Hand-over note after the visit to the rental firm.

They rent cleaning machines to stations, airports and malls. They want a driverless floor scrubber-dryer with a dust mop in tow: it wets the floor, scrubs, takes the dirty water up again and wipes behind itself. Night staff with no training start it, and machines come back scraped by luggage trolleys. They would take 150 a year.

What they need:
- 3,000 m² an hour at a travel speed of 1.3 m/s, with 240 L of clean water aboard and room to bring all of it back.
- Four hours on a charge at a mean draw of 2 kW. The system is 24 V, because their depots have 24 V, 80 A chargers with a pilot contact. Spare packs are changed on site with a small hoist.
- Ramps of 8%, wet.
- A full turn in an aisle 3,000 mm wide.
- Goods lifts with a 1,300 mm door, a cabin 2,400 mm deep and a 1,000 kg limit, with an attendant of 80 kg beside the machine.
- No taller than 1,350 mm, so that people see over it.
- Work among the public, near stairs and platform edges, to IEC 63327 and IEC 60335-2-72.
- Their laundry washes 1,100 mm dust-mop heads that close with a zip. The machine must carry those.
- Indoor use at 5 to 40 °C, always damp, with detergent. Wear parts are changed with hand tools.

Factory cost should stay under €24,000 a machine, and all tooling together under €90,000.

Our side: a mid-sized machine builder with machining, sheet and tube work, welding, coating, printing and plastics forming in house. Suppliers cover castings, forgings, gears, mouldings of every kind, springs, electronics and cable sets.

The designer's answer:

**What the floor and the lift ask for**

I allow 480 kg dry. With 240 L of clean water that makes 720 kg, and with a brimming 300 L dirty tank 780 kg. I take the dry mass as shared equally between front and rear.

- Front wheel, clean tank full: 3.8 kN. The water sits 565 mm ahead of the rear axle on a 905 mm wheelbase, so 62% of it lands in front.
- Each rear wheel, dirty tank full: 2.8 kN.
- 8% ramp with 2% rolling drag: 780 × 9.81 × 0.10 = 765 N.

**1. One steered drive wheel, to turn in the aisle**

A car-like front axle with 45° of lock sweeps a circle of about 3,600 mm, which is too wide. Two driven rear wheels would turn on the spot, but need a second motor, brake and controller. One front wheel that steers ±93° turns the machine about the middle of its rear axle. The farthest point of the bumper is 1,304 mm from there, so the circle is 2,610 mm.

- *Traction.* The ramp needs 765 N × 0.15 m = 115 N m. The bought 1,000 W wheel drive gives 100 N m steadily and 240 N m at peak, so ramps are short-time work.
- *Steering.* Turning the standing wheel needs about 3,830 N × 0.8 × 21 mm = 64 N m. The servo gives 0.64 N m × 250 × 0.75 = 120 N m through its 50:1 gearbox and a 100:20 gear pair in C45.
- *Bearings.* Peak traction is 1,600 N at the floor. It puts 1,600 × 451/65 = 11 kN on the lower 6207 bearing, which bears 15 kN standing.
- *Fork.* A single arm of 12 mm S355 leaves the other side open for wheel changes. Its 110 mm neck sees 3,830 N × 72 mm over 2,640 mm³, or 104 MPa. A threshold that doubles the load, with 1,150 N sideways at the tread, gives (7,660 × 72 + 1,150 × 308) / 2,640 = 343 MPa against a yield of 355: too close, so the arm must be thicker.

**2. Two staggered discs, because one doesn't fit**

At 1.3 m/s, 3,000 m²/h needs 640 mm with no overlap or turns. I want about 800 mm. A single disc that wide doesn't fit: once raised, it would foul either the rear tyres or the front wheel's motor, which sweeps more than 200 mm round the steering axis. Two 406 mm discs fit, with centres 400 mm apart across and 110 mm apart lengthwise. They scrub 804 mm, leave no stripe on a straight run and don't touch. Right-hand curves open a gap of up to 11 mm, which the route must overlap.

The 45 kg deck rests on its brushes: 220 N × 0.4 × 0.165 m = 15 N m each, against 21 N m from each motor. Four parallel arms keep it level. At the top of its 70 mm lift the actuator's rod moves only 0.30 mm for each mm of height, so it pulls 441/0.30 = 1.5 kN of its 2 kN. A slot at its pin lets the deck follow the floor and 29 mm of brush wear.

**3. A squeegee that trails and gives way**

The blades are 1,010 mm wide, so they cover the scrubbed path in gentle curves too. They hang on a parallelogram, swing 25° each way and roll 3°. Lifting takes about 21 × 9.81 × 120/95 = 260 N. Two knobs in open slots let the squeegee break away when it snags. Its body is stainless, since it lives in detergent. The mop hangs on a hinge behind it, on a flat frame that slides into the laundry's zipped head.

**4. Two tanks, one of them under suction**

A single tank with a membrane would save height, but a torn membrane stops a rented machine. Height allows two tanks. At 150 a year and this tooling budget, they are rotomoulded in HDPE.

The vacuum motor pulls 17 kPa. On the dirty tank's front wall that is 0.90 × 0.73 m × 17 kPa = 11 kN, so eight HDPE tubes stay its walls through welded bosses. Rods through the four upright tubes hold it down. The clean tank is strapped, with 3 mm of side clearance at its cleats: 448 mm of HDPE grows 2.4 mm over 35 K.

**5. A battery that leaves sideways**

Lead-acid for 2 kW over four hours weighs about 280 kg. The machine would reach 975 kg and leave no room for the attendant. The lithium iron phosphate pack of 360 Ah weighs 86 kg; that asks 100 Wh of each kilogram and 175 Wh of each litre, which such packs reach. It stands under the clean tank, and slides 900 mm out of the left door until its inner face is 60 mm outside the body. A leg drops under the tray to stop the machine from tipping.

**6. A steel frame, and a skin without costly tools**

Two 40 × 60 × 3 rails carry everything. With 780 kg at mid-span each sees about 95 MPa in S235. The Ø40 rear axle steps down to Ø25 in the hubs. A threshold that doubles the 2.8 kN, with 840 N sideways at the tread, gives 5.6 kN × 35 mm + 840 N × 150 mm = 322 N m there, or 210 MPa in S355. The step is drawn sharp: it needs a fillet, and its fatigue life must be worked out.

Formed panels all round would need a tool each. I keep walls, skirts and doors curved in one direction only, so they are cut from 4 mm ABS sheet and bent hot over plain forms. Roof, hood, lid and bumper are vacuum-formed. A steel rail backs the skirts where trolleys hit, and a steel beam backs the bumper.

**7. Stopping for people and stairs**

From 1.3 m/s I expect 0.15 s of delay (195 mm) and 870 mm of braking. With the front wheel braking alone, that asks a grip of up to 780 × 0.97 / 2,110 = 0.36, more than soapy water surely leaves, so the rear wheels must get brakes too. The scanner's field reaches 1,300 mm past the bumper, 150 mm above the floor. A contact edge, four stair sensors and six drop sensors back it up through a two-channel safety relay.

**8. Cables and hoses**

The electrics sit on one panel behind a screwed hatch in the nose. Most leads drop through floor grommets and run back along the rails. The wheel's four leads cross to the fork in a level loop of 420 mm between clips. The suction hose hangs in a free bow behind the rear doors, so it follows the squeegee.

**Making**

- Laser-cut and folded S235 and S355: floor, lugs, brackets, deck, fork, carrier
- Sawn or rolled tube: frame, hoops, bumper beam
- Turned: hubs, steering housing, kingpin, pins, bushes, rims
- Hobbed: steering gear and pinion
- Rubber vulcanised onto the rims; blades and splash skirts cut from sheet
- Printed PA12: screen bezel, mop swivel
- Bought: wheel drive, servo, brush motors, actuators, vacuum motor, battery, slides, sensors, brushes, mop head, fittings

**Assembly**

1. Weld and coat the chassis; slide in the battery.
2. Bolt on the steering housing and servo; raise the fork with its wheel from below.
3. Weld the ties into the dirty tank and set it in; fit the vacuum motor under it, then set and strap the clean tank.
4. Hang squeegee lift and deck; fit cocks, valve and rear wheels; hang squeegee and mop.
5. Fit panel, scanner and drop sensors; then body, nose, skirt rail and bumper.

For service, brushes pull off by hand, blades are held by screws, and the hatch opens the electrics.

**Check against the brief**

- 3,000 m²/h: met on paper. 0.804 × 1.3 × 3,600 = 3,760 m²/h leaves 20% for overlap and turns.
- 1.3 m/s: met on level floors, at 83 rpm; rolling drag takes 153 N × 0.15 m = 23 of the 100 N m.
- 240 L out and back: to be tested. I estimate 253 L clean, and 277 L dirty before the float shuts.
- Four hours: met on paper by a new pack only. 24 V × 360 Ah / 2 kW = 4.32 h, which leaves 8% in reserve. A pack of 330 Ah would fall just short, at 3.96 h. Worn to 80%, this one gives 3.46 h: it must grow to about 420 Ah, or the renter must say how worn a pack may get.
- 24 V charger with pilot: met for socket, pilot and current; whether the depots' chargers suit a lithium pack is to be tested.
- Pack change by hoist: missed until the leg has a catch, and then to be tested. The inner handle comes to stand only 12 mm outside the body, and the leg must be lifted by hand before the tray goes back. Lifted with the pack right out, it leaves the dry machine on the point of tipping: pack, tray and slides come to about 100 kg, so its weight has moved 100 × 900 / 480 = 188 mm of the 190 mm it may. A catch must hold the leg down until the tray is a quarter of the way in, where the weight has moved only 100 × 675 / 480 = 141 mm. How the tray's travel frees it there has to be worked out: the leg's pin is then still 570 mm outside the body, and the foot, 420 mm from the pin, swings up past the open door with about 35 mm to spare. A third of the way in, it would strike the door.
- 8% wet ramp: missed on paper, and to be tested. With the dirty tank full only 2.1 kN stays on the drive wheel on the level, and less uphill, so it needs a grip well above 0.36, more than soapy water surely leaves. This is the price of driving one front wheel. The rear wheels must be driven and braked too: if each wheel brakes in step with its load, even an 870 mm stop downhill, at 780 × (0.97 + 0.78) = 1,370 N, then asks a grip of only 0.18. That costs two drives, whose room is still to be found, and the saving for which I chose a single drive wheel.
- Aisle: met, 2,610 mm.
- Lift: door met, 1,146 mm over the mop's yarn when straight and about 1,230 mm with the mop swung; depth met, about 2,030 mm straight and 2,190 mm swung; mass 780 kg plus rear drives, to be weighed: 1,000 − 80 − 780 leaves them 140 kg. The cabin's width, for the attendant, is to be asked.
- Height: met, 1,221 mm over the beacon.
- Standards, stairs and stopping distance: to be tested with rear brakes. The stair sensors look 1,430 mm ahead of the front wheel, against 1,065 mm to stop.
- Mop heads: not shown. The 1,034 × 120 mm frame fits the head as drawn; the laundry's pocket must be measured.
- Hand tools: met for brushes and blades. The rear wheels stand close behind the skirts, so changing them is to be tested; the pivots' bushes are pressed in. To spare the depots a press, an M10 draw bolt, not drawn yet, is to come with the spare bushes, with a sleeve and a disc for each of their two sizes, and is turned with a spanner. It is to be tried, above all on the swing pivots, where the disc has to get behind the old bush.
- 5 to 40 °C, damp and detergent: to be tested, above all on the ABS and the painted deck.
- Untrained start: to be tried; the key sits behind the left rear door.
- Trolley scrapes: the skirts are glued on, so their renewal must be worked out.
- Cost and tooling: not costed. Bent ABS walls and rotomoulded tanks serve them; the rear drives don't.

Other weak spots: the raised squeegee passes the rear tyres with an estimated 1.6 mm, too little for welded parts, so the lift arms' heels must narrow its swing further; and the dark tyres must be tried for marks on pale floors.

Not yet in the model that follows:

- Rear drives and brakes, leg catch, thicker fork arm, axle fillet, larger heels: no release without them.

design.py (build123d, millimetres) builds the pieces and their assembly, and ends with product, the parts list, where each made piece names the folder of its shop programs. Its other words: bodies: what moves as one, the first standing still; joins: how the copies of a body hold; joints: a tree, each at 0 in the pose drawn; stops: copies that meet at the end of a range; loops: pins that close a linkage; couples: gears, screws, belts and cables; rolls: how it runs on the floor; springs: their two ends; cables: drawn only; order: each copy with the way it comes from, and how far; show: about six seconds of the product at work; along: threaded on before the wire is fixed; carries: the load of its use; yearly: how many are made in a year; spec: the ratings, loads, sizes and flows of such a product; drives: what moves each axis; tools: tool points with their payload. Part 1 of 6:

FILE: design.py
"""Driverless floor scrubber-dryer with trailing mop. x: to the robot's right, y: forward from the rear doors, z: up."""

import math
from functools import cache, partial

from build123d import *


# Body. s is the distance along its outline from the middle of the rear, toward the right side.
HALF_W, BODY_L, REAR_R, NOSE_R = 480, 1620, 340, 290
SKIN, ROOF_T, HOOD_T, SEAM, GLUE_LINE = 4, 3.7, 3.9, 3, 0.2
SKIRT_Z, BELT_Z, SILL_Z, STEP_Z, DOOR_TOP, ROOF_Z, SEAM_Y = 180, 409, 423, 455, 1082, 1183, 1035
S_REAR = HALF_W - REAR_R
S_SIDE = S_REAR + REAR_R * math.pi / 2
S_NOSE = S_SIDE + BODY_L - REAR_R - NOSE_R
S_FRONT = S_NOSE + NOSE_R * math.pi / 2
S_END = S_FRONT + HALF_W - NOSE_R
S_Y = S_SIDE - REAR_R  # s less y along the flank
S_STEP, S_DOOR, S_SEAM, DOOR_R = 225, 324, S_Y + SEAM_Y, 25
WAVE = [(0, 1031), (S_Y + 430, 1031), (S_Y + 1120, 909), (S_FRONT - 60, 1005), (S_END, 1005)]  # s, top of the upper light strip
EAVES = [(0, DOOR_TOP + SEAM), (S_DOOR - 30, DOOR_TOP + SEAM), (S_DOOR + 170, WAVE[0][1]), *WAVE[1:]]  # s, where roof and wall meet
CROWN = [  # s; x and y of the roof's flat top; lean, rise and shoulder of the curve up to it
    (0, 0, 76, 0.14, 0.55, 0.5), (S_REAR, 115, 76, 0.14, 0.55, 0.5), (S_DOOR, 225, 120, 0.12, 0.55, 0.5), (S_DOOR + 175, 285, 225, 0.11, 0.55, 0.48),
    (S_SIDE, 300, 360, 0.11, 0.56, 0.48), (S_Y + 600, 280, 600, 0.14, 0.5, 0.6), (S_Y + 830, 245, 830, 0.19, 0.42, 0.78), (S_SEAM, 220, 1030, 0.22, 0.4, 0.84),
    (S_NOSE, 190, 1230, 0.21, 0.42, 0.8), ((S_NOSE + S_FRONT) / 2, 150, 1320, 0.16, 0.48, 0.7), (S_FRONT, 85, 1365, 0.13, 0.55, 0.62), (S_END, 0, 1370, 0.13, 0.55, 0.62)]
DOME_FOOT_Z = 850  # the forming tool runs on down to here
ARCH = [(241, 380), (243, 520), (285, 622), (395, 728), (555, 803), (775, 842), (1013, 826), (1165, 782), (1238, 690), (1238, 565), (1150, 380)]  # y, z
STRIP_H, STRIP_T = 13, 6
VENT_S, SLAT_H, SLAT_PITCH, SLAT_Z = (305, 475), 15, 27, 220
SLAT_ZS = [SLAT_Z + k * SLAT_PITCH for k in range(3)]
SONAR_D, SONAR_Z, SONAR_S = 18, 310, [200, sum(VENT_S) / 2, S_Y + 430, S_Y + 685, S_Y + 940]
NOSE_SONAR_S, NOSE_SONAR_Z = S_NOSE + 330, 360
SOCKET_Y, SOCKET_Z, SOCKET, SOCKET_BOLTS = 580, 300, (40, 44), [(0, 31), (0, -31)]  # its screws
SOCKET_POLES = [(-9, -3), (9, -3)]
PULL_Y, PULL_Z, PULL, PULL_BOSS_D = 790, 780, (190, 48), 18
SCAN_S, SCAN_TOP = S_NOSE + 200, 325  # the skirt is open here for the scanner and the bumper's arms
CAMERA_Z, CAMERA = 960, (96, 26)
# Two stair sensors a side: distance from the middle, and outward roll. The inner ones watch the floor ahead of the front wheel, the outer ones 80 outside the rear tyres' tracks
STAIR_SENSORS, STAIR_WINDOW_D, STAIR_DIP = [(95, 0), (160, 20)], 30, 40
HATCH_HALF, HATCH_TOP, HATCH_LAP, HATCH_FRAME_T = 285, 895, 20, 6  # the clear way to the electrics
HATCH_SCREWS = [(S_END + side * (HATCH_HALF + HATCH_LAP / 2), z) for side in (1, -1) for z in (SILL_Z + 60, HATCH_TOP - 60)]
BUMPER_Y, BUMPER_HALF_W, BUMPER_R, BUMPER_Z, BUMPER_T, BUMPER_DRAFT, EDGE_Z, EDGE = (1235, 1670), 492, 240, (170, 270), 3.5, 3, 195, (30, 40)  # EDGE: its depth and height
EDGE_START, RUB_STRIP = 20, (6, 20)  # the edge begins so many degrees into the corner; a rubber strip runs up to it along each side
BEAM, BEAM_Z, BUMPER_BOLTS = (30, 60, 3), 204, [(1420, 280), (1470, 280)]  # a steel beam behind the shell is bolted to the rails
LID_Y, LID_HOLE_R, LID_T, FILL_Y, FILL_HOLE_R, STOP_Y, BEACON_Y, PANEL_HOLE_D = 450, 164, 3, 880, 72, 104, 1155, 22.5
LID_LIFT, LID_TOP, LID_BAR = 9, 23, (304, 36)  # the lid's rim stands clear of the roof, so it seals on a neck that is moulded 1% high or low
PAD_Y, PAD_HALF, PAD_RISE, PAD_DRAFT = (1205, 1440), 170, 8, 40  # the raised pad on the hood
SCREEN_S, SCREEN_T, SCREEN, SCREEN_RISE, SCREEN_HOLE_D = S_Y + 1255, 0.4, (226, 150), 13, 70
LATCH_D, REAR_LATCH, SIDE_LATCH = 19, (-35, 773), (1003, 670)  # x or y, and z
LATCH_PLATE, STRIKE_PLATE, LATCH_PLATE_T, STRIKE_AT = (56, 40), (42, 32), 1.5, 60
LATCH_PLAY, CAM_T, SIDE_DOOR_TURN = 0.5, 4, 145
DOOR_RIB, DOOR_RIB_Y, DOOR_RIB_Z = (16, 6), (440, 945), 725
HINGE_L, HINGE_R, REAR_HINGE_Z, SIDE_HINGE_Y = 60, 3.5, (540, 960), (400, 570, 740, 910)
S_HINGE = S_DOOR + SEAM / 2 - HINGE_R - 0.2

# Body frame
HOOP, POST, HEADER_Z, S_HEADER, SIDE_POST_Y, SIDE_POST_TOP, BAR, KEEPER_Y = (20, 30, 2), (20, 20, 2), 1030, S_DOOR + 26, 977, 895, (30, 6), SEAM_Y + 5
HOOP_INSET, RIVET_NUT_D = SKIN + HOOP[0] / 2, 7  # the hole for an M5 rivet nut
HOOP_SCREW_S = [side * s for side in (1, -1) for s in (260, S_Y + 380, S_Y + 700, S_Y + 1000)]
NOSE_SCREW_S = [s for t in (S_Y + 1100, S_FRONT - 210) for s in (t, 2 * S_END - t)]
# A rail backs the skirts' lower edge, on stays that hang from the floor. It is screwed on, since the rear wheels go on through its place
SKIRT_STAY_S = [side * s for side in (1, -1) for s in (240, *(S_Y + y for y in (240, 608, 924, 1214)))]
SKIRT_RAIL_Z, SKIRT_RAIL_S, SKIRT_HOLE_D = SKIRT_Z + 18, max(SKIRT_STAY_S) + 12, 6.6  # the ABS moves in its holes with the heat
SKIRT_STAY_INSET, SKIRT_STAY, SKIRT_STAY_TAP, SOCKET_PLATE = SKIN + BAR[1], (20, 65, 70), 13, (64, 43)  # the stay's leg, and its gusset's width and height; the plate's width and its reach below the socket

# Chassis
TUBE, RAIL_X, RAIL_Y, CROSS_Y, OUTRIGGER_L = (40, 60, 3), 290, (90, 1490), (110, 560, 900, 1190, 1470), 145
FLOOR_Z, FLOOR_T, FLOOR_INSET, PLATE, LUG_T = 393, 3, 6, 8, 6
UNDER_Z = FLOOR_Z - FLOOR_T
FRAME_Z, RAIL_OUT = UNDER_Z - TUBE[1], RAIL_X + TUBE[0] / 2
HANGER_TOP = UNDER_Z - 10
BAY_Y, BAY, BAY_T, BAY_WINDOW_Z = 802, (880, 332, 321), 2, 222
# The battery comes out through the left door on two telescopic slides that lock shut and open, until both handles are clear for a hoist; its plug is pulled first, through the right door
BATTERY, TRAY_T, TRAY_Z, TRAY_H, SLIDE, SLIDE_Z, SLIDE_TRAVEL, SLIDE_WEB = (720, 276, 248), 3, 457, 80, (900, 76, 19), 499, 900, 6
SLIDE_Y = BAY[1] / 2 - BAY_T
TRAY_L = BATTERY[0] + 2 * TRAY_T + 2
# A leg lies on a runner under the tray. It falls upright as the tray comes out, and keeps the machine from tipping; it is lifted by hand before the tray goes back
LEG, LEG_REACH, LEG_TAIL, LEG_CLEAR, LEG_FOOT_T, RUNNER = (25, 20, 2), 14, 50, 20, 5, (40, 6, 500)  # its pin stands LEG_REACH off the tray, and its foot hangs LEG_CLEAR above the floor
LEG_PIN = (-TRAY_L / 2 - LEG_REACH, BAY_Y, FLOOR_Z + RUNNER[0] + LEG[1] / 2)
LEG_L = LEG_TAIL + LEG_PIN[2] - LEG_CLEAR - LEG_FOOT_T
LEG_TURN = round(90 + math.degrees(math.asin(LEG_REACH / math.hypot(LEG_TAIL, LEG[1] / 2)) - math.atan2(LEG[1] / 2, LEG_TAIL)), 1)  # past upright, its tail meets the tray
BAY_SCREW_X, TRAY_SCREW_X = (-390, -130, 130, 390), (-300, 0, 300)
BATTERY_HOLE, LOOM_HOLE, LEAD_CLIP_Y = (387, BAY_Y, 60), (366, 1390, 80), 1320  # x, y, d of the cable ways
PLUG_L, PLUG_Z, PLUG_H = 46, 145, 90
FLOOR_VENT, FLOOR_VENT_X, FLOOR_VENT_Y = (120, 8), range(185, 256, 14), 1350  # the cooling air leaves the nose here

# Wheels
WHEEL_R, WHEEL_W, RIM_D, RIM_T, RIM_STEP, DISC_Z, DISC_T, WHEEL_PCD, PILOT_D = 150, 100, 268, 5, 2, 22, 6, 88, 60
AXLE_Y, TRACK, AXLE_D, HUB_HALF = 425, 760, 40, 35
WHEEL_BEARING, KING_BEARING = (25, 52, 15, 33.6), (35, 72, 17, 46)  # bore, outside, width, inner ring
WASHER_T, END_TAP, LARGE_WASHER_T = 4, 20, 1.2

# Steering and traction
STEER_Y, STEER_RANGE, MODULE, GEAR_TEETH, PINION_TEETH, BACKLASH = 1330, 93, 2, 100, 20, 0.15
PINION_X = MODULE * (GEAR_TEETH + PINION_TEETH) / 2
FORK_TOP, FORK_T, FORK_X, FORK_HALF, FORK_R, KING_PCD, DRIVE_PCD, MOTOR_D = 340, 12, 66, 55, 20, 68, 152, 124
GEAR_Z, GEAR_B, GEAR_BORE, PINION_Z, PINION_B, SERVO_SHAFT, SERVO_PCD, SERVO_PILOT = 352, 20, 44, 350, 24, 20, 68, 50
KING_Z = (378, 443)  # the two bearings
KING_TOP = KING_Z[1] + KING_BEARING[2]
HOUSING_D, HOUSING_PCD, HOUSING_FLANGE, ENCODER_PCD, STOP_R, STOP_TURN = 92, 118, 12, 82, 82, 104
STEERING_T, STOP_PIN, STOP_HOLE, GUARD_T, GUARD_BOLTS = 10, (10, 16), 9.98, 1.5, [(15, 56), (15, -56)]
STEERING_Z, BRAKE_LEVER_Z, BRAKE_LEVER_L = UNDER_Z - STEERING_T, -183, 70

# Scrub deck
BRUSH_D, DECK_Y, BRUSH_AT, DECK_R, DECK_Z, DECK_T, DECK_LIFT = 406, 860, (200, -55), 215, 110, 4, 70
DECK_HALF, DECK_TURN = math.hypot(*BRUSH_AT), math.degrees(math.atan2(BRUSH_AT[1], BRUSH_AT[0]))
BAND_T, BAND_H, SPLASH_T, SPLASH_Z, SPLASH_SCREW_Z, SPLASH_SLOT = 2, 38, 3, (6, 86), 78, 20  # the skirt is set higher in its slots as the brushes wear
BRISTLE_H, HOLDER_Z, HOLDER_T, SPACER_L, COUPLING_T, COUPLING_PCD, BRUSH_PCD, BRUSH_SHAFT = 40, 56, 8, 12, 8, 88, 200, 25
COUPLING_Z, COUPLING_GRIP, SLEEVE_D, PEG_D = HOLDER_Z + HOLDER_T + SPACER_L, 7, 12, 20
BRUSH_HUB_Z, BRUSH_HUB_L, BRUSH_HUB_R, HUB_GAP = COUPLING_Z + COUPLING_T + SPACER_L, 42, 55, 4  # the hub turns clear of the deck plate
COUPLING_BORE, THRUST_D, HEAD_HOLE_D = 40, 68, 16
HAT_H, HAT_T, HAT_BOLTS, GEARBOX_BOLTS, NOZZLE_DY = 34, 4, (168, 60), 64, -72
ARM_L, ARM_PIVOT_Y, ARM_PIVOT_Z, ARM_GAP = 260, 1135, 205, 65
ARM_TILT = math.degrees(math.asin(DECK_LIFT / 2 / ARM_L))
ARM_END_Y, ARM_END_Z = ARM_PIVOT_Y - ARM_L * math.cos(math.radians(ARM_TILT)), ARM_PIVOT_Z - DECK_LIFT / 2
PIVOT_D, BUSH_D, BUSH_FLANGE, SHOULDER_L, SHOULDER_THREAD = 12, 16, 1, 10, 16.4  # ISO 7379 shoulder screws in bronze bushes
END_PLAY = (SHOULDER_L - BUSH_FLANGE - PLATE) / 2
LUG_H, LUG_X, PIN_D, DECK_SLOT, LEVER_SLOT = 25, 13, 10, 45, 55  # actuator lugs and pins; the slots let deck and squeegee follow the floor
# Both lifts run from end switch to end switch: the deck 70 up and 29 down, the squeegee 58 up and 32 down
DECK_ACTUATOR, SQUEEGEE_ACTUATOR = (237, 60, 180, 160), (222, 75, 160, 175)  # between the eyes when shut; stroke; length of the case and of the rod
DECK_RAM = [(0, CROSS_Y[1], FRAME_Z - LUG_H), (0, 775, DECK_Z + LUG_H)]

# The arms and the pitch link are a parallelogram, so the swing pin stays upright as it lifts
LIFT_Y, LIFT_Z, LIFT_L, LIFT_TILT, LIFT_LUG_X, LINK_OFFSET = 375, 133, 120, 10, 52, (30, 58)
LIFT_TUBE, LIFT_TUBE_AT, LEVER_L, LEVER_LEAN, LINK_FORK, LINK_LUG_T = (30, 3), 50, 110, 15, 20, 10
LIFT_HEEL = (16, 11)  # behind and below an arm's rear pivot: as the squeegee rises, the heels narrow its swing and keep it off the rear tyres
HEAD_Y, HEAD_Z, TUBE_Y, TUBE_Z = (v for r in (LIFT_L, LIFT_TUBE_AT) for v in (LIFT_Y - r * math.cos(math.radians(LIFT_TILT)), LIFT_Z - r * math.sin(math.radians(LIFT_TILT))))
LINK_ENDS = [(0, y + LINK_OFFSET[0], z + LINK_OFFSET[1]) for y, z in ((LIFT_Y, LIFT_Z), (HEAD_Y, HEAD_Z))]
SQUEEGEE_RAM = [(0, CROSS_Y[0], FRAME_Z - LUG_H), (0, LIFT_Y - LEVER_L * math.sin(math.radians(LEVER_LEAN)), LIFT_Z + LEVER_L * math.cos(math.radians(LEVER_LEAN)))]
SWING_Y, SWING_POSE, SWING_RANGE, SWING_D, SWING_PLAY, BOSS_D, BOSS_L, LINER_FLANGE, WEB_Z, SWING_ARM_T = 250, 6, 25, 25, 0.1, 42, 60, 2, 80, 12  # the upright pivot
ROLL_Z, ROLL_RANGE, ROLL_REACH, ROLL_STOP_X, ROLL_STOP_D, RIB_Y = 103, 3, 56, 65, 16, (126, 168)  # the squeegee rolls with the floor on a second pin
SPRING_D, SPRING_WIRE, SPRING_COILS, SPRING_FREE = 18, 2.5, 30, 104  # two springs centre it when it is lifted
EYE, EYE_REACH, EYE_THREAD, EAR_Y, EAR_Z, FLANGE_EYE = (12, 6, 3), 10, 8, -46, 150, (105, 102)  # their eye bolts: outside, hole and thickness; on the head's ears and the carrier's flanges
CARRIER_Z, CARRIER_T, CARRIER_HALF, BRACKET_T, PORT_Y, PORT_Z, HOSE_D, KNOB_AT = 70, 6, 160, 4, 38, 18, 38, (115, 42)
SQUEEGEE_T, SQUEEGEE_HALF, WALL_T, WALL_Z, BLADE_T, STRAP_T, BLADE_SCREW_Z = 5, 505, 5, 35, 4, 2, 50
STRAP_OUT, BLADE_FOLD = WALL_T + BLADE_T - 0.5, 3  # the straps squeeze the blades; at work the blades fold over until the casters land
REAR_ARC, FRONT_ARC = (18, 1550), (58, 2400)  # inner face of each wall: y at the middle, radius
BLADE_SCREW_X = [-470, -240, -70, 70, 240, 470]
ROLLER_AT, ROLLER_D, ROLLER_H, CASTER_AT, CASTER_D = (520, 105), 100, 40, (335, 5), 40
CASTER_SET, CASTER_STEM = 15, 45  # the casters are set higher between their nuts as the blades wear, by up to 10
MOP_HINGE, MOP_FLOAT, MOP_TUBE, MOP_TAIL, MOP_Y, MOP, MOP_FRAME_Z, MOP_SCREW_X = (-100, 78), 15, (25, 2), 14, -195, (1050, 136), 26, 28
MOP_TOP, MOP_OPENING, ZIP_INSET, ZIP_W = 38, (96, 110), 16, 8  # a zip runs from the opening along the front and round the right end

# Tanks and plumbing
TANK_HALF, TANK_T, TANK_TOP, TANK_EDGE, FLUTE_R, FLUTE_DEPTH = 448, 9, 1140, 20, 50, 10
RECOVERY_Y, RECOVERY_R, RECOVERY_SHOULDER, MANHOLE_R = (75, 627), 245, (90, 90), 130
SOLUTION_Y, SOLUTION_SHOULDER = (640, 972, 1250), (965, 865, 46)  # shoulder: its height at the rear and front, its slope
FILL_R, FILL_NECK_R, FILL_TOP, COLLAR_T = 44, 65, ROOF_Z + 9, 3
RECOVERY_FLOOR_Z, RECOVERY_FALL, SUMP = 413, 1, (130, 150)  # its bottom falls to a sump at the rear, by so many degrees; the sump's half width and front
TANK_RIB_X, TANK_RIB_Y = (-340, -145, 0, 145, 340), (200, 600)
# Tubes stay the recovery tank's walls against the vacuum, each with a boss at both ends that spreads its 1.3 kN: 7 MPa in the wall at 17 kPa. Rods through the upright ones hold the tank down
TIE, UPRIGHT_TIES, LEVEL_TIES = (40, 3.7), [(x, y) for x in (-225, 225) for y in (280, 490)], [(x, z) for x in (-142, 142) for z in (660, 910)]
TIE_FLANGE_D, TIE_PROUD, TIE_HUB, TIE_GROOVE = 120, 5, (60, 15), 6  # the boss: its flange, its hub, and the depth of the weld's groove
TIE_WASHER_T, TIE_ROD_L = 3, 780
# Two straps hold the solution tank down, in moulded grooves, and it is free to grow between four cleats and the battery bay
TANK_STRAP, TANK_STRAP_Y, TANK_STRAP_R, TANK_STRAP_SINK, TANK_STRAP_END, GROOVE_W, GROOVE_FLANK, STUD = (30, 1.5), (1015, 1140), 40, 5, FLOOR_Z + 12, 38, 30, (6, 60)
STUD_X, STUD_LAP = TANK_HALF - TANK_STRAP_SINK + (TANK_STRAP[1] + STUD[0]) / 2, 30
CLEAT, CLEAT_GAP, CLEAT_X, CLEAT_Y = (80, 40, 4), 3, 230, 1080
VACUUM_AT, VACUUM_PCD, VACUUM_FLANGE, STANDPIPE, STANDPIPE_TOP, STANDPIPE_LEAD = (-95, LID_Y), 160, 4, (50, 2), 1120, (1, 4)
VACUUM_FOAM_T, VACUUM_GASKET_T = 25, 18  # the vacuum motor's gasket, free and squeezed. The standpipe's foot slides in it as suction lifts the tank's bottom
VACUUM_Z = UNDER_Z - VACUUM_GASKET_T
FOAM_T, GASKET_T, INSERT = 6, 4, (6, 6)  # foam gaskets, free and squeezed; hole and depth of an M5 insert
RISER_AT, RISER_Z, RISER_END, PIPE_T, HOSE_SLOT = (60, 49), (835, 970), 370, 1.5, (-65, 190)
ELBOW_REACH, ELBOW_RISE, STAY_Z = 50, 140, 1040  # the inlet ends above the level at which the float shuts
DRAIN_OUT, DRAIN_X, DRAIN_TAIL, DRAIN_TOP, HOLDER_HEIGHT, KEY_AT, RESET_AT = 26, -190, (22, 50), 1115, 975, (-55, 42), (-110, 42)  # the drain hose ends 45 above the highest level
DRAIN_AT, GROMMET_D, LEVEL_AT = (-80, 438), 30, [(-40, 250), (110, 1080)]
COCK_X, COCK_Y, COCK_L, TAIL_L, COCK_PLUG = 408, 1070, 48, 44, (22, 26)  # stop cock on the left and drain cock on the right, just inside the skirt; the plug's size and drop
FITTING, COCK_HOLE_D = (40, 6), 56  # the flange of a cock's fitting in the tank, and its hole in the floor, which it doesn't touch
COCK_Z = FLOOR_Z - FITTING[1]

# Electrics
PANEL_Y, PANEL, PANEL_T, PANEL_FOOT, PANEL_BOLTS = 1455, (580, 510), 3, 60, [(x, 1500) for x in (-240, -100, 100, 240)]
UNITS = {  # width, height, depth; terminals; each copy's place on the panel, leftward and upward
    "Traction controller": ((160, 120, 55), 8, [(-186, 432)]), "Steering drive": ((130, 80, 40), 6, [(-201, 322)]), "Computer": ((180, 120, 55), 7, [(176, 432)]),
    "Contactor": ((56, 80, 58), 2, [(34, 190), (-90, 190), (-28, 190), (135, 130)]), "Safety relay": ((150, 70, 60), 8, [(-10, 355)]), "Converter": ((110, 70, 35), 3, [(-65, 275)]),
    "Brush driver": ((66, 84, 45), 4, [(-233, 230), (-161, 230)]), "Main fuse": ((120, 40, 30), 3, [(-108, 120)]), "Negative bar": ((140, 26, 22), 6, [(30, 120)]), "Fuse block": ((160, 50, 32), 7, [(181, 222)]),
    "Control fuse": ((82, 26, 24), 2, [(48, 297)]), "Precharge": ((82, 26, 24), 3, [(48, 258)]), "Charge fuse": ((82, 26, 24), 2, [(55, 84)])}
COVER, COVER_MID, COVER_T, COVER_SEAL, PILLARS = (548, 438, 130), 281, 1.5, 14, [(side * u, v) for side in (1, -1) for u, v in ((66, 482), (150, 78))]
# A filter fan blows 60 m3/h from the hatch through the box, which 150 W then warm by 7 K. The air leaves high in the cover's sides
FAN, FAN_AT, FAN_BORE, FAN_RIM_D, FAN_FLANGE, FAN_BOLTS, CLINCH_D = (120, 25), (0, 200), 112, 132, 4, 105, 5.4
VENT_W, VENT_PITCH, COVER_VENT_L, COVER_VENT_TOP = 6, 12, 80, 474
SIDE_ENTRY, TOP_ENTRY = (220, 125), (0, 445)  # cables leave the box through the panel
ENTRIES = [TOP_ENTRY, *((side * SIDE_ENTRY[0], SIDE_ENTRY[1]) for side in (1, -1))]
BOARD, BOARD_T, BOARD_AT, STANDOFF_L = (150, 100), 1.6, (183, 312), 12
BOARD_HOLES = [(x, y) for x in (-70, 0, 70) for y in (-45, 45)]
BOARD_PLUGS = dict(zip(("supply", "deck lift", "squeegee lift", "valve", "brush enable", "vacuum coil", "computer", "right bus", "left bus", "control", "lights", "beacon"),
                       [(x, y) for y in (-41, 41) for x in (-56, -37, -18, 18, 37, 56)]))
# The scanner hangs head down between the wheel's sweep and the bumper beam. It looks under bumper and skirts over 240 degrees, low enough for a person who lies on the floor
SCANNER_Y, SCAN_Z, SCANNER, SCANNER_HEAD, SCANNER_BOLTS = 1588, 150, (80, 58), 36, (44, 24)
SCANNER_Z, SCANNER_HANGER_X, SCANNER_HANGER_W, SCANNER_HANGER_T = SCAN_Z + SCANNER_HEAD / 2 + SCANNER[1], (10, 45, 98), 44, 3
SCANNER_FOOT = [(side * x, SCANNER_Y) for side in (1, -1) for x in (64, 86)]
DROP_AT = [(side * x, y) for x, y in ((200, 1550), (380, 200), (415, 655)) for side in (-1, 1)]  # ahead of the front wheel, behind the rear ones, and ahead of them
LEAD_CLIP_D, LEAD_CLIP_REACH, FORK_CLIP_Z = 20, 20, 268

X, Y, Z = Vector(1, 0, 0), Vector(0, 1, 0), Vector(0, 0, 1)
CUT, KEEP = Mode.SUBTRACT, Mode.INTERSECT
SIDES = (1, -1)


# Features that many pieces use

def at(origin, z=Z, x=None):
    return Location(Plane(origin, x_dir=x, z_dir=z))


def polar(d, count, start=0):
    return [(d / 2 * math.cos(a), d / 2 * math.sin(a)) for k in range(count) for a in [math.radians(start + 360 * k / count)]]


def grid(dx, dy):
    return [(u * dx / 2, v * dy / 2) for u in SIDES for v in SIDES]


def rod(d, start, end, mode=Mode.ADD):
    way = Vector(end) - Vector(start)
    add(Solid.make_cylinder(d / 2, way.length, Plane(start, z_dir=way)), mode=mode)


def posts(d, z0, z1, points=((0, 0),), mode=Mode.ADD):
    add([Solid.make_cylinder(d / 2, abs(z1 - z0), Plane((x, y, min(z0, z1)))) for x, y in points], mode=mode)


def block(x0, x1, y0, y1, z0, z1, mode=Mode.ADD):
    add(Solid.make_box(x1 - x0, y1 - y0, z1 - z0, Plane((x0, y0, z0))), mode=mode)


def holes(d, points=((0, 0),)):
    with Locations(*points):
        Circle(d / 2, mode=CUT)


def shape(*corners):
    """A face with these corners; a third number rounds the corner."""
    face = Face(Wire.make_polygon([c[:2] for c in corners]))
    for x, y, r in (c for c in corners if len(c) > 2):
        face = face.fillet_2d(r, [face.vertices().sort_by_distance((x, y, 0))[0]])
    return face if face.normal_at().Z > 0 else -face


def spun(*corners):
    """A solid of revolution about z from (radius, z) corners."""
    return Solid.revolve(Plane.XZ * shape(*corners), 360, Axis.Z)


def turned(profile):
    with BuildPart() as piece:
        add(spun(*profile))
    return piece.part


def ring(outside, bore, length):
    with BuildPart() as piece:
        with BuildSketch():
            Circle(outside / 2)
            holes(bore)
        extrude(amount=length)
    return piece.part


def tube_section(w, h, wall):
    with BuildSketch() as section:
        RectangleRounded(w, h, 1.5 * wall)
        RectangleRounded(w - 2 * wall, h - 2 * wall, 0.5 * wall, mode=CUT)
    return section.sketch


def slot_face(length, d):
    with BuildSketch() as face:
        SlotCenterToCenter(length, d)
    return face.sketch


def box_tube(section, length):
    with BuildPart() as piece:
        extrude(tube_section(*section), length)
    return piece.part


def folded(points, thickness, radius):
    """The section of a bent sheet whose middle follows points."""
    p = [Vector(*q) for q in points]
    ways = [(b - a).normalized() for a, b in zip(p, p[1:])]
    lefts = [Z.cross(w) * thickness / 2 for w in ways]
    edges = []
    for side in SIDES:
        bends = [(*tuple(q + (a + b) * side / (1 + math.cos(math.radians(a.get_angle(b)))))[:2], radius + thickness * (a.cross(b).Z * side < 0)) for q, a, b in zip(p[1:], lefts, lefts[1:])]
        edges += [tuple(p[0] + lefts[0] * side)[:2], *bends, tuple(p[-1] + lefts[-1] * side)[:2]][::side]
    return shape(*edges)


def gear_face(teeth):
    pitch, pressure = MODULE * teeth / 2, math.radians(20)
    base, root, tip = pitch * math.cos(pressure), pitch - 1.25 * MODULE, pitch + MODULE

    def half_angle(r):
        roll = math.acos(min(base / r, 1))
        return (math.pi * MODULE / 2 - BACKLASH) / (2 * pitch) + math.tan(pressure) - pressure - math.tan(roll) + roll

    foot = max(base, root + 0.3 * MODULE)
    flank = [(r, half_angle(r)) for k in range(5) for r in [foot + (tip - foot) * k / 4]]
    toe = (root, half_angle(foot) + 0.2 * MODULE / root)
    edges = []
    for k in range(teeth):
        def point(r, a, turn=k):
            return Vector(r, 0, 0).rotate(Axis.Z, math.degrees(a) + 360 * turn / teeth)
        for side in SIDES:
            edges += [Edge.make_line(point(toe[0], side * toe[1]), point(foot, side * flank[0][1])), Edge.make_spline([point(r, side * a) for r, a in flank])]
        edges += [Edge.make_line(point(tip, -flank[-1][1]), point(tip, flank[-1][1])), Edge.make_line(point(*toe), point(toe[0], -toe[1], k + 1))]
    face = Face(Wire(edges))
    return face if face.normal_at().Z > 0 else -face


def pan(length, width, height, thickness):
    """A sheet with four flanges, from its underside."""
    x, y, z, bend = (length - thickness) / 2, (width - thickness) / 2, thickness / 2, 2 * thickness
    extrude(Plane.YZ * folded([(-y, height), (-y, z), (y, z), (y, height)], thickness, thickness), length / 2 - bend - 1, both=True)
    extrude(Plane.XZ * folded([(-x, height), (-x, z), (x, z), (x, height)], thickness, thickness), width / 2 - bend - 1, both=True)


# The body's outline and roof

def eased(table, s):
    s = min(abs(s), 2 * S_END - abs(s))
    (a, u), (b, v) = next(pair for pair in zip(table, table[1:]) if s <= pair[1][0] + 1e-6)
    return u + (v - u) * (1 - math.cos(math.pi * (s - a) / (b - a))) / 2


def plan(s, inset=0, z=0):
    """The point at s on the outline, inset from the outer face."""
    if s < 0 or s > S_END:
        p = plan(-s if s < 0 else 2 * S_END - s, inset, z)
        return Vector(-p.X, p.Y, z)
    if s <= S_NOSE:
        a = min(max((s - S_REAR) / REAR_R, 0), math.pi / 2)
        return Vector(min(s, S_REAR) + (REAR_R - inset) * math.sin(a), REAR_R - (REAR_R - inset) * math.cos(a) + max(s - S_SIDE, 0), z)
    a = min((s - S_NOSE) / NOSE_R, math.pi / 2)
    return Vector(HALF_W - NOSE_R + (NOSE_R - inset) * math.cos(a) - max(s - S_FRONT, 0), BODY_L - NOSE_R + (NOSE_R - inset) * math.sin(a), z)


def outward(s):
    return plan(s, -1) - plan(s)


def on_wall(s, z, inset=0):
    return at(plan(s, inset, z), outward(s), Z.cross(outward(s)))


def plan_edges(s0, s1, inset, z=0):
    turns = sorted(k for t in (S_REAR, S_SIDE, S_NOSE, S_FRONT) for k in (t, -t, 2 * S_END - t))
    stops = [s0, *(t for t in turns if s0 + 1e-6 < t < s1 - 1e-6), s1]
    spans = [[plan(s, inset, z) for s in (a, (a + b) / 2, b)] for a, b in zip(stops, stops[1:])]
    return [Edge.make_line(p, q) if (m - (p + q) / 2).length < 1e-6 else Edge.make_three_point_arc(p, m, q) for p, m, q in spans]


def wall(s0, s1, z0, z1, outer=0, inner=SKIN):
    ends = [Edge.make_line(plan(s, outer, z0), plan(s, inner, z0)) for s in (s0, s1)]
    return Solid.extrude(Face(Wire(plan_edges(s0, s1, outer, z0) + plan_edges(s0, s1, inner, z0) + ends)), Z * (z1 - z0))


def opening(s0, s1, z0, z1):
    return wall(s0, s1, z0, z1, -10, 14)


def plan_face(inset, z=0):
    return Face(Wire(plan_edges(-S_FRONT, 2 * S_END - S_FRONT, inset, z)))


def stations(s0, s1, step):
    count = round((s1 - s0) / step)
    return [s0 + (s1 - s0) * k / count for k in range(count + 1)]


def above_eaves(s0, s1):
    return Solid.make_loft([Wire.make_polygon([plan(s, inset, z) for inset, z in ((-10, eased(EAVES, s)), (14, eased(EAVES, s)), (14, 1300), (-10, 1300))]) for s in stations(s0, s1, 30)])


def arch(grow=0):
    """The arch in the right flank, cut square to the wall."""
    curve = Edge.make_spline([(S_Y + y, z) for y, z in ARCH])
    points = [curve.position_at(k / 40) + Z.cross(curve.tangent_at(k / 40)) * grow for k in range(41)]
    wires = []
    for x in (HALF_W + 20, HALF_W - 50):
        rim = [plan(p.X, 0, p.Y) + outward(p.X) * ((x - plan(p.X).X) / outward(p.X).X) for p in points]
        wires.append(Wire([Edge.make_spline(rim, parameters=list(range(41))), Edge.make_line(rim[-1], rim[0])]))
    return Solid.make_loft(wires, ruled=True)


def crown(s):
    rows = [(-CROWN[1][0], -CROWN[1][1], *CROWN[1][2:]), *CROWN, (2 * S_END - CROWN[-2][0], -CROWN[-2][1], *CROWN[-2][2:])]
    a, b, c, d = next(rows[k - 1:k + 3] for k in range(1, len(rows) - 2) if s <= rows[k + 1][0] + 1e-6)
    h = c[0] - b[0]
    t = (s - b[0]) / h
    return [(1 + 2 * t) * (1 - t) ** 2 * b[i] + t * (1 - t) ** 2 * h * (c[i] - a[i]) / (c[0] - a[0]) + t * t * (3 - 2 * t) * c[i] + t * t * (t - 1) * h * (d[i] - b[i]) / (d[0] - b[0]) for i in range(1, 6)]


def dome_point(s, t):
    """The roof's outer face: t runs from 0 at the eaves to 1 at the flat top."""
    if s < 0 or s > S_END:
        p = dome_point(-s if s < 0 else 2 * S_END - s, t)
        return Vector(-p.X, p.Y, p.Z)
    x, y, lean, rise, shoulder = crown(s)
    foot = plan(s, SKIN, eased(EAVES, s))
    u, v = (3 * t * (1 - t) ** 2 * a + 3 * t * t * (1 - t) * b + t ** 3 if t > 0 else 3 * t * a for a, b in ((lean, shoulder), (rise, 0.96)))
    return foot + Vector((x - foot.X) * u, (y - foot.Y) * u, (ROOF_Z - foot.Z) * v)


def dome_normal(s, t):
    return (dome_point(s + 1, t) - dome_point(s - 1, t)).cross(dome_point(s, t + 0.001) - dome_point(s, t - 0.001)).normalized()


@cache
def dome(depth=0):
    """Roof and hood as one solid, depth under the outer face."""
    profiles = []
    for s in stations(0, 2 * S_END, S_END / 26)[:-1]:
        eaves = eased(EAVES, s)
        start = (DOME_FOOT_Z - eaves) / (eaves - dome_point(s, -1).Z)
        foot, *flank, top = [dome_point(s, t) - (dome_normal(s, t) if t < 0.999 else Z) * depth for t in stations(start, 1, (1 - start) / 16)]
        profiles.append([Vector(foot.X, foot.Y, DOME_FOOT_Z - depth), *flank, top])
    rings = [list(r) for r in zip(*profiles)]
    return Solid.make_loft([Wire([Edge.make_spline(r, periodic=True, parameters=list(range(len(r) + 1)))]) for r in rings])


SCREEN_NORMAL = dome_normal(-SCREEN_S, SCREEN_T)
SCREEN_SPOT = dome_point(-SCREEN_S, SCREEN_T)
SCREEN_PLACE = at(SCREEN_SPOT + SCREEN_NORMAL * SCREEN_RISE, SCREEN_NORMAL, Z.cross(SCREEN_NORMAL))
ROOF_HOLES = [(0, LID_Y, 2 * LID_HOLE_R), (0, FILL_Y, 2 * FILL_HOLE_R), (0, STOP_Y, PANEL_HOLE_D)]  # x, y, d
HOOD_HOLES = [(SCREEN_SPOT.X, SCREEN_SPOT.Y, SCREEN_HOLE_D), (0, BEACON_Y, PANEL_HOLE_D)]


# Shell

def pad(depth):
    """The raised pad on the hood, depth under its outer face."""
    (rear, front), drop = PAD_Y, 50
    grow = drop * math.tan(math.radians(PAD_DRAFT)) - depth / math.cos(math.radians(PAD_DRAFT))
    with BuildPart() as form:
        extrude(rounded(2 * (PAD_HALF + grow), front - rear + 2 * grow, 50 + grow).translate((0, (rear + front) / 2, ROOF_Z + PAD_RISE - drop)), drop - depth, taper=PAD_DRAFT)
        fillet(form.edges().group_by(Axis.Z)[-1], 10 - depth)
    return form.part


@cache
def hood_form(depth):
    return dome(depth) + pad(depth)


def roof_part(form, y0, y1, thickness, openings):
    with BuildPart() as piece:
        add(form(ROOF_T - thickness))
        add(form(ROOF_T), mode=CUT)
        add(Solid.extrude(plan_face(SKIN + GLUE_LINE, DOME_FOOT_Z + 20), Z * 500), mode=KEEP)
        block(-600, 600, y0, y1, 0, 1300, KEEP)
        for x, y, d in openings:
            posts(d, 900, 1300, [(x, y)], CUT)
    return piece.part


@cache
def make_roof():
    return roof_part(dome, -10, SEAM_Y - SEAM / 2, ROOF_T, ROOF_HOLES)


@cache
def make_hood():
    return roof_part(hood_form, SEAM_Y + SEAM / 2, BODY_L, HOOD_T, HOOD_HOLES)


def left_hand(right):
    with BuildPart() as piece:
        add(right)
        mirror(about=Plane.YZ, mode=Mode.REPLACE)
    return piece.part


def arch_opening():
    return arch().split(Plane.XY.offset(SILL_Z))


DOOR_CORNER = on_wall(S_DOOR - SEAM / 2 - DOOR_R / 2, DOOR_TOP - DOOR_R, -10) * Pos(-DOOR_R / 2, 0)  # the centre of the right rear door's upper corner


@cache
def make_right_panel():
    with BuildPart() as piece:
        add(wall(S_STEP + SEAM / 2, S_SEAM - SEAM / 2, BELT_Z, 1200))
        add(opening(S_REAR, S_DOOR + SEAM / 2, STEP_Z, DOOR_TOP - DOOR_R), mode=CUT)
        add(opening(S_REAR, S_DOOR - DOOR_R / 2, STEP_Z, 1300), mode=CUT)
        extrude(DOOR_CORNER * Face(Wire.make_circle(DOOR_R + SEAM)), -24, mode=CUT)
        add(above_eaves(S_DOOR - 30, S_SEAM + 30), mode=CUT)
        add(arch_opening(), mode=CUT)
    return piece.part


@cache
def make_left_panel():
    return left_hand(make_right_panel())


@cache
def make_nose_panel():
    with BuildPart() as piece:
        add(wall(S_SEAM + SEAM / 2, 2 * S_END - S_SEAM - SEAM / 2, BELT_Z, 1200))
        add(above_eaves(S_SEAM - 30, 2 * S_END - S_SEAM + 30), mode=CUT)
        add([arch_opening(), arch_opening().mirror(Plane.YZ)], mode=CUT)
        add(opening(S_END - CAMERA[0] / 2, S_END + CAMERA[0] / 2, CAMERA_Z - CAMERA[1] / 2, CAMERA_Z + CAMERA[1] / 2), mode=CUT)
        for s in (S_END + side * ds for ds, _ in STAIR_SENSORS for side in SIDES):
            rod(STAIR_WINDOW_D, plan(s, -1, CAMERA_Z), plan(s, SKIN + 1, CAMERA_Z), CUT)
        add(hatch_outline(HATCH_LAP + SEAM / 2), mode=CUT)
    return piece.part


def hatch_outline(grow, foot=0, outer=-10, inner=14):
    return wall(S_END - HATCH_HALF - grow, S_END + HATCH_HALF + grow, foot, HATCH_TOP + grow, outer, inner)


@cache
def make_hatch():
    with BuildPart() as piece:
        add(hatch_outline(HATCH_LAP, BELT_Z + SEAM, 0, SKIN))
        for s, z in HATCH_SCREWS:
            rod(5.5, plan(s, -1, z), plan(s, SKIN + 1, z), CUT)
        for dz in range(-4 * VENT_PITCH, 5 * VENT_PITCH, VENT_PITCH):  # the fan's inlet
            extrude(on_wall(S_END, FLOOR_Z + FAN_AT[1] + dz) * slot_face(round(2 * math.sqrt((FAN_BORE / 2 - VENT_W / 2) ** 2 - dz ** 2)), VENT_W), -SKIN, mode=CUT)
    return piece.part


@cache
def make_hatch_frame():
    """Bonded behind the nose panel, on the hoop."""
    with BuildPart() as piece:
        add(hatch_outline(2 * HATCH_LAP, SILL_Z + 0.5, SKIN, SKIN + HATCH_FRAME_T))
        add(hatch_outline(0), mode=CUT)
        for s, z in HATCH_SCREWS:
            rod(INSERT[0], plan(s, 0, z), plan(s, 14, z), CUT)
    return piece.part


@cache
def make_arch_panel():
    """The floor of the arch's front end, bonded behind the nose panel."""
    with BuildPart() as piece:
        add(wall(S_SEAM + SEAM / 2, S_NOSE, SILL_Z, 900, SKIN, 2 * SKIN))
        add(arch(16), mode=KEEP)
    return piece.part


@cache
def make_right_door():
    with BuildPart() as piece:
        add(wall(S_SIDE - 150, S_SEAM - SEAM / 2, SILL_Z + SEAM, 900, SKIN, 2 * SKIN))
        add(arch(-SEAM), mode=KEEP)
        for y in SIDE_HINGE_Y:
            add(opening(S_Y + y - HINGE_L / 2 - 1, S_Y + y + HINGE_L / 2 + 1, SILL_Z, SILL_Z + 2 * HINGE_R + 0.5), mode=CUT)
        rod(LATCH_D + 0.2, (HALF_W - 20, *SIDE_LATCH), (HALF_W, *SIDE_LATCH), CUT)
    return piece.part


@cache
def make_left_door():
    with BuildPart() as piece:
        add(left_hand(make_right_door()))
        extrude(on_wall(-S_Y - PULL_Y, PULL_Z) * rounded(*PULL, 8), -20, mode=CUT)
    return piece.part


def rounded(w, h, r):
    return shape(*[(u * w / 2, v * h / 2, r) for u, v in ((1, 1), (-1, 1), (-1, -1), (1, -1))])


@cache
def make_right_rear_door():
    with BuildPart() as piece:
        add(wall(SEAM / 2, S_DOOR - SEAM / 2, BELT_Z + SEAM, DOOR_TOP))
        add(opening(S_STEP - SEAM / 2, S_DOOR, BELT_Z, STEP_Z + SEAM), mode=CUT)
        extrude(DOOR_CORNER * (shape((0, 0), (40, 0), (40, 40), (0, 40)) - Face(Wire.make_circle(DOOR_R + 0.1))), -24, mode=CUT)
        for z in REAR_HINGE_Z:
            add(opening(S_HINGE - HINGE_R - 0.5, S_DOOR, z - HINGE_L / 2 - 1, z + HINGE_L / 2 + 1), mode=CUT)
    return piece.part


@cache
def make_left_rear_door():
    with BuildPart() as piece:
        add(left_hand(make_right_rear_door()))
        rod(LATCH_D + 0.2, (REAR_LATCH[0], -5, REAR_LATCH[1]), (REAR_LATCH[0], 10, REAR_LATCH[1]), CUT)
    return piece.part


def rail_holes(d):
    for s in SKIRT_STAY_S:
        rod(d, plan(s, -1, SKIRT_RAIL_Z), plan(s, SKIRT_STAY_INSET + 1, SKIRT_RAIL_Z), CUT)


@cache
def make_right_skirt():
    with BuildPart() as piece:
        add(wall(SEAM / 2, S_SEAM - SEAM / 2, SKIRT_Z, BELT_Z))
        for z in SLAT_ZS[:-1]:  # the vacuum's air leaves between the slats
            add(opening(VENT_S[0] + 6, VENT_S[1] - 6, z + SLAT_H + 1, z + SLAT_PITCH - 1), mode=CUT)
        for s in SONAR_S:
            rod(SONAR_D, plan(s, -5, SONAR_Z), plan(s, 10, SONAR_Z), CUT)
        rail_holes(SKIRT_HOLE_D)
    return piece.part


@cache
def make_left_skirt():
    with BuildPart() as piece:
        add(left_hand(make_right_skirt()))
        extrude(on_wall(-S_Y - SOCKET_Y, SOCKET_Z) * rounded(*SOCKET, 4), -20, mode=CUT)
        for _, dz in SOCKET_BOLTS:
            rod(SKIRT_HOLE_D, (-HALF_W, SOCKET_Y, SOCKET_Z + dz), (SKIN - HALF_W, SOCKET_Y, SOCKET_Z + dz), CUT)
    return piece.part


@cache
def make_nose_skirt():
    with BuildPart() as piece:
        add(wall(S_SEAM + SEAM / 2, 2 * S_END - S_SEAM - SEAM / 2, SKIRT_Z, BELT_Z))
        add(opening(SCAN_S, 2 * S_END - SCAN_S, 0, SCAN_TOP), mode=CUT)
        for s in (NOSE_SONAR_S, -NOSE_SONAR_S):
            rod(SONAR_D, plan(s, -5, NOSE_SONAR_Z), plan(s, 10, NOSE_SONAR_Z), CUT)
        rail_holes(SKIRT_HOLE_D)
    return piece.part


@cache
def make_slat():
    with BuildPart() as piece:
        add(wall(*VENT_S, 0, SLAT_H, -SKIN, 0))
    return piece.part


def bumper_form(depth=0):
    """The bumper's whole forming, depth under its outer face."""
    w, rear, front = BUMPER_HALF_W - depth, BUMPER_Y[0] - 80 + depth, BUMPER_Y[1] - depth
    with BuildPart() as form:
        with BuildSketch(Plane.XY.offset(BUMPER_Z[0] - 10)):
            add(shape((-w, rear, 60 - depth), (w, rear, 60 - depth), (w, front, BUMPER_R - depth), (-w, front, BUMPER_R - depth)))
        extrude(amount=BUMPER_Z[1] - BUMPER_Z[0] + 10 - depth, taper=BUMPER_DRAFT)
        fillet(form.edges().group_by(Axis.Z)[-1], 38 - depth)
    return form.part


@cache
def make_bumper():
    with BuildPart() as piece:
        add(bumper_form())
        add(bumper_form(BUMPER_T), mode=CUT)
        block(-600, 600, BUMPER_Y[0], 1800, BUMPER_Z[0], 400, KEEP)
        add(Solid.extrude(plan_face(-SEAM / 2), Z * 400), mode=CUT)
    return piece.part


def bumper_radius(z):
    return BUMPER_R - (z - BUMPER_Z[0] + 10) * math.tan(math.radians(BUMPER_DRAFT))


def bumper_line(r, z, start=EDGE_START):
    """Round the bumper's front at the corner radius r, from so many degrees into its right corner."""
    w, front = BUMPER_HALF_W - BUMPER_R, BUMPER_Y[1] - BUMPER_R
    arcs = [[Vector(side * (w + r * math.cos(a)), front + r * math.sin(a), z) for a in map(math.radians, (start, 55, 90))] for side in SIDES]
    return [Edge.make_three_point_arc(*arcs[0]), Edge.make_line(arcs[0][2], arcs[1][2]), Edge.make_three_point_arc(*arcs[1][::-1])]


def swept(section, edges):
    """A section, with its x outward, along a level line."""
    start, way = edges[0] @ 0, edges[0] % 0
    with BuildPart() as piece:
        sweep(at(start, -way, way.cross(Z)) * section, Wire(edges))
    return piece.part


@cache
def make_safety_edge():
    depth, half = EDGE[0], EDGE[1] / 2
    with BuildPart() as piece:
        add(swept(shape((-3, -half), (depth, 4 - half, 15), (depth, half - 4, 15), (-3, half)), bumper_line(bumper_radius(EDGE_Z), EDGE_Z)))
        add(bumper_form(), mode=CUT)
    return piece.part


@cache
def make_right_bumper_strip():
    depth, half = RUB_STRIP[0], RUB_STRIP[1] / 2
    z = BUMPER_Z[0] + 2 + half
    r, centre = bumper_radius(z), Vector(BUMPER_HALF_W - BUMPER_R, BUMPER_Y[1] - BUMPER_R, z)
    corner = [centre + X.rotate(Axis.Z, a) * r for a in (0, EDGE_START / 2, EDGE_START - 0.5)]
    with BuildPart() as piece:
        add(swept(shape((-2, -half), (depth, -half, 5), (depth, half, 5), (-2, half)), [Edge.make_line((corner[0].X, BUMPER_Y[0], z), corner[0]), Edge.make_three_point_arc(*corner)]))
        add(bumper_form(), mode=CUT)
    return piece.part


@cache
def make_left_bumper_strip():
    return left_hand(make_right_bumper_strip())


BEAM_R = round(bumper_radius(BEAM_Z + BEAM[1] / 2 - 1.5 * BEAM[2]) - BUMPER_T - BEAM[0] / 2 - 0.06, 2)
BEAM_LINE = bumper_line(BEAM_R, BEAM_Z, 15)


@cache
def make_bumper_beam():
    return swept(tube_section(*BEAM), BEAM_LINE)


@cache
def make_bumper_bracket():
    (rear, z), (front, _) = BUMPER_BOLTS
    with BuildPart() as piece:
        with BuildSketch():
            add(shape((rear - 20, z - 22, 12), (front + 20, z - 22, 12), (front + 20, HANGER_TOP, 6), (rear - 20, HANGER_TOP, 6)))
            holes(11, BUMPER_BOLTS)
        extrude(amount=PLATE)
    return piece.part

@cache
def make_bumper_arm():
    """Its notch meets the beam's back and top."""
    (rear, z), (front, _), top = *BUMPER_BOLTS, BEAM_Z + BEAM[1] / 2
    y = BUMPER_Y[1] - BUMPER_R + math.sqrt((BEAM_R - BEAM[0] / 2) ** 2 - (RAIL_OUT + 2 * PLATE - BUMPER_HALF_W + BUMPER_R) ** 2)
    with BuildPart() as piece:
        with BuildSketch():
            add(shape((rear - 20, z - 24, 12), (y - 30, top - 52, 20), (y, top - 52), (y, top), (y + 22, top), (y + 22, top + 8, 4), (y - 40, top + 24, 30), (front + 15, z + 24, 20), (rear - 20, z + 24, 12)))
            holes(11, BUMPER_BOLTS)
        extrude(amount=PLATE)
    return piece.part


def lid_form(depth=0):
    """The recovery tank's lid: a raised rim, a dish that bears on the gasket, and a boss that centres it in the neck."""
    corners = [(-20, -40), (196, -40), (181, LID_TOP, 8), (166, LID_TOP, 6), (158, GASKET_T + LID_T, 4), (MANHOLE_R - 4, GASKET_T + LID_T, 6), (MANHOLE_R - 14, -6, 4), (-20, -6)]
    with BuildPart() as form:
        with BuildSketch(Plane.XZ):
            add(shape(*corners))
            if depth:
                offset(amount=-depth)
            add(shape((0, -20 - depth), (250, -20 - depth), (250, 50), (0, 50)), mode=KEEP)
        revolve(axis=Axis.Z)
    return form.part


@cache
def make_lid():
    with BuildPart() as piece:
        add(lid_form())
        add(lid_form(LID_T), mode=CUT)
        block(-250, 250, -250, 250, -6 - LID_T, 50, KEEP)
        add(spun((174, -30), (250, -30), (250, LID_LIFT), (174, LID_LIFT)), mode=CUT)
    return piece.part


@cache
def make_lid_bar():
    """The handle across the lid's dish."""
    (length, width), low, high = LID_BAR, GASKET_T + LID_T + GLUE_LINE + SKIN / 2, LID_TOP - SKIN / 2
    half = [(length / 2, low), (length / 2 - 20, low), (length / 2 - 20 - 2 * (high - low), high)]
    with BuildPart() as piece:
        extrude(Plane.YZ * folded([*((-y, z) for y, z in half), *half[::-1]], SKIN, 8), width / 2, both=True)
    return piece.part


@cache
def make_lid_gasket():
    return ring(2 * MANHOLE_R + 28, 2 * MANHOLE_R + 2, FOAM_T)


@cache
def make_screen_bezel():
    w, h = SCREEN
    with BuildPart() as piece:
        loft([rounded(w + 14, h + 14, 10), rounded(w + 74, h + 54, 30).translate(Z * -40)], ruled=True)
        add(SCREEN_PLACE.inverse() * dome(ROOF_T - HOOD_T - GLUE_LINE), mode=CUT)
        extrude(rounded(w + 0.6, h + 0.6, 4), -7, mode=CUT)
        extrude(rounded(w - 20, h - 20, 4), -50, mode=CUT)
    return piece.part


@cache
def make_screen():
    with BuildPart() as piece:
        extrude(rounded(*SCREEN, 4), -7)
        posts(30, -22, -7)
    return piece.part


def strip_section(s, top):
    low, out, high = (plan(s, inset, top - drop) for inset, drop in ((0, STRIP_H), (-STRIP_T, STRIP_H / 2), (0, 0)))
    return Wire([Edge.make_three_point_arc(low, out, high), Edge.make_line(high, low)])


def belt_light(s0, s1):
    with BuildPart() as piece:
        sweep(Face(strip_section(s0, BELT_Z)), Wire(plan_edges(s0, s1, 0, BELT_Z)))
    return piece.part


def wave_light(s0, s1):
    with BuildPart() as piece:
        add(Solid.make_loft([strip_section(s, eased(WAVE, s)) for s in stations(s0, s1, 25)]))
    return piece.part


@cache
def make_belt_light():
    return belt_light(SEAM / 2 - S_SEAM, S_SEAM - SEAM / 2)


@cache
def make_nose_belt_light():
    return belt_light(S_SEAM + SEAM / 2, 2 * S_END - S_SEAM - SEAM / 2)


@cache
def make_right_wave_light():
    return wave_light(S_DOOR + 6, S_SEAM - SEAM / 2)


@cache
def make_left_wave_light():
    return left_hand(make_right_wave_light())


@cache
def make_nose_wave_light():
    return wave_light(S_SEAM + SEAM / 2, 2 * S_END - S_SEAM - SEAM / 2)


# Body frame, hinges and latches

def hoop(s0, s1, section, z, screws=()):
    mid = z + section[1] / 2
    with BuildPart() as piece:
        sweep(at(plan(s0, HOOP_INSET, mid), outward(s0).cross(Z), -outward(s0)) * tube_section(*section), Wire(plan_edges(s0, s1, HOOP_INSET, mid)))
        for s in screws:
            rod(RIVET_NUT_D, plan(s, HOOP_INSET, z - 1), plan(s, HOOP_INSET, mid), CUT)
    return piece.part


@cache
def make_hoop():
    return hoop(SEAM / 2 - S_SEAM, S_SEAM - SEAM / 2, HOOP, FLOOR_Z, HOOP_SCREW_S)


@cache
def make_nose_hoop():
    return hoop(S_SEAM + SEAM / 2, 2 * S_END - S_SEAM - SEAM / 2, HOOP, FLOOR_Z, NOSE_SCREW_S)


@cache
def make_header():
    return hoop(-S_HEADER, S_HEADER, POST, HEADER_Z)


@cache
def make_rear_post():
    return box_tube(POST, HEADER_Z - SILL_Z)


@cache
def make_side_post():
    return box_tube(POST, SIDE_POST_TOP - SILL_Z)


def flat_bar(length):
    with BuildPart() as piece:
        with BuildSketch():
            Rectangle(*BAR)
        extrude(amount=length)
    return piece.part


@cache
def make_mullion():
    return flat_bar(HEADER_Z - SILL_Z)


@cache
def make_keeper():
    return flat_bar(380)


@cache
def make_skirt_rail():
    with BuildPart() as piece:
        add(wall(-SKIRT_RAIL_S, SKIRT_RAIL_S, SKIRT_RAIL_Z - BAR[0] / 2, SKIRT_RAIL_Z + BAR[0] / 2, SKIN, SKIRT_STAY_INSET))
        rail_holes(SKIRT_HOLE_D)
    return piece.part


@cache
def make_skirt_stay():
    """From the rail's screw; x points into the body."""
    (leg, width, height), foot, top = SKIRT_STAY, -BAR[0] / 2, UNDER_Z - SKIRT_RAIL_Z
    with BuildPart() as piece:
        with BuildSketch():
            add(shape((0, foot), (leg, foot, 8), (leg, top - height, 30), (width, top - 12, 8), (width, top), (0, top)))
        extrude(amount=PLATE)
        rod(5, (0, 0, PLATE / 2), (SKIRT_STAY_TAP, 0, PLATE / 2), CUT)
    return piece.part


@cache
def make_socket_plate():
    """From the socket's middle. Welded to the floor and to a stay, it takes the push and pull of the charger's plug."""
    half, foot, top = SOCKET_PLATE[0] / 2, -SOCKET_PLATE[1], UNDER_Z - SOCKET_Z
    with BuildPart() as piece:
        with BuildSketch():
            add(shape((-half, foot, 6), (half, foot, 6), (half, top), (-half, top)))
            RectangleRounded(SOCKET[0] + 1, SOCKET[1] + 1, 4, mode=CUT)
            holes(5, SOCKET_BOLTS)
        extrude(amount=BAR[1])
    return piece.part


@cache
def make_post_pad():
    with BuildPart() as piece:
        extrude(rounded(40, 50, 4), SKIN)
    return piece.part


@cache
def make_hinge_leaf():
    """z along the pin, x out of the body, y toward the door."""
    with BuildPart() as piece:
        block(-22, 0, -HINGE_R, 1.5 - HINGE_R, -HINGE_L / 2, HINGE_L / 2)
        posts(2 * HINGE_R, -HINGE_L / 2, HINGE_L / 2)
        posts(2 * HINGE_R + 0.4, -12, 12, mode=CUT)
        posts(HINGE_R, -12, 12)
    return piece.part


def hinge_wing(curved):
    with BuildPart() as piece:
        block(-8.5, -1 - SKIN, 0, 30, -HINGE_L / 2, HINGE_L / 2)
        if curved:
            posts(2 * (REAR_R - SKIN), -HINGE_L, HINGE_L, [(-1 - REAR_R, 0)], KEEP)
        block(-8.5, 0, 0, 1.5, -11.8, 11.8)
        posts(2 * HINGE_R, -11.8, 11.8)
        posts(HINGE_R + 0.1, -12, 12, mode=CUT)
    return piece.part


@cache
def make_rear_hinge_wing():
    return hinge_wing(True)


@cache
def make_side_hinge_wing():
    return hinge_wing(False)


CAM_Z = -SKIN - BAR[1] - LATCH_PLAY


@cache
def make_latch_body():
    return turned([(6.05, -9.5), (LATCH_D / 2, -9.5), (LATCH_D / 2, 0), (15, 0), (14, 3), (6.05, 3)])


@cache
def make_latch_handle():
    with BuildPart() as piece:
        add(spun((0, CAM_Z), (6, CAM_Z), (6, 3.1), (13, 3.1), (13, 16, 3), (0, 16)))
        extrude(rounded(72, 20, 6).translate((36, 0, 7)), 8)
        block(STRIKE_AT, STRIKE_AT + 8, -7, 7, LATCH_PLATE_T + LATCH_PLAY, 7)  # bears on the strike plate
        block(-4, 4, -4, 4, CAM_Z - CAM_T + 0.2, CAM_Z)
        posts(5, CAM_Z - CAM_T, 2, mode=CUT)
    return piece.part


@cache
def make_latch_cam():
    with BuildPart() as piece:
        with BuildSketch():
            add(shape((-10, -10, 9), (45, -10, 6), (45, 10, 6), (-10, 10, 9)))
            Rectangle(8.3, 8.3, mode=CUT)
        extrude(amount=CAM_T)
    return piece.part


@cache
def make_latch_plate():
    with BuildPart() as piece:
        with BuildSketch():
            RectangleRounded(*LATCH_PLATE, 8)
            holes(30.5)
        extrude(amount=LATCH_PLATE_T)
    return piece.part


@cache
def make_strike_plate():
    with BuildPart() as piece:
        extrude(rounded(*STRIKE_PLATE, 8), LATCH_PLATE_T)
    return piece.part


@cache
def make_door_rib():
    """Bonded on edge inside a side door."""
    with BuildPart() as piece:
        extrude(rounded(DOOR_RIB[0], DOOR_RIB_Y[1] - DOOR_RIB_Y[0], 1), DOOR_RIB[1])
    return piece.part
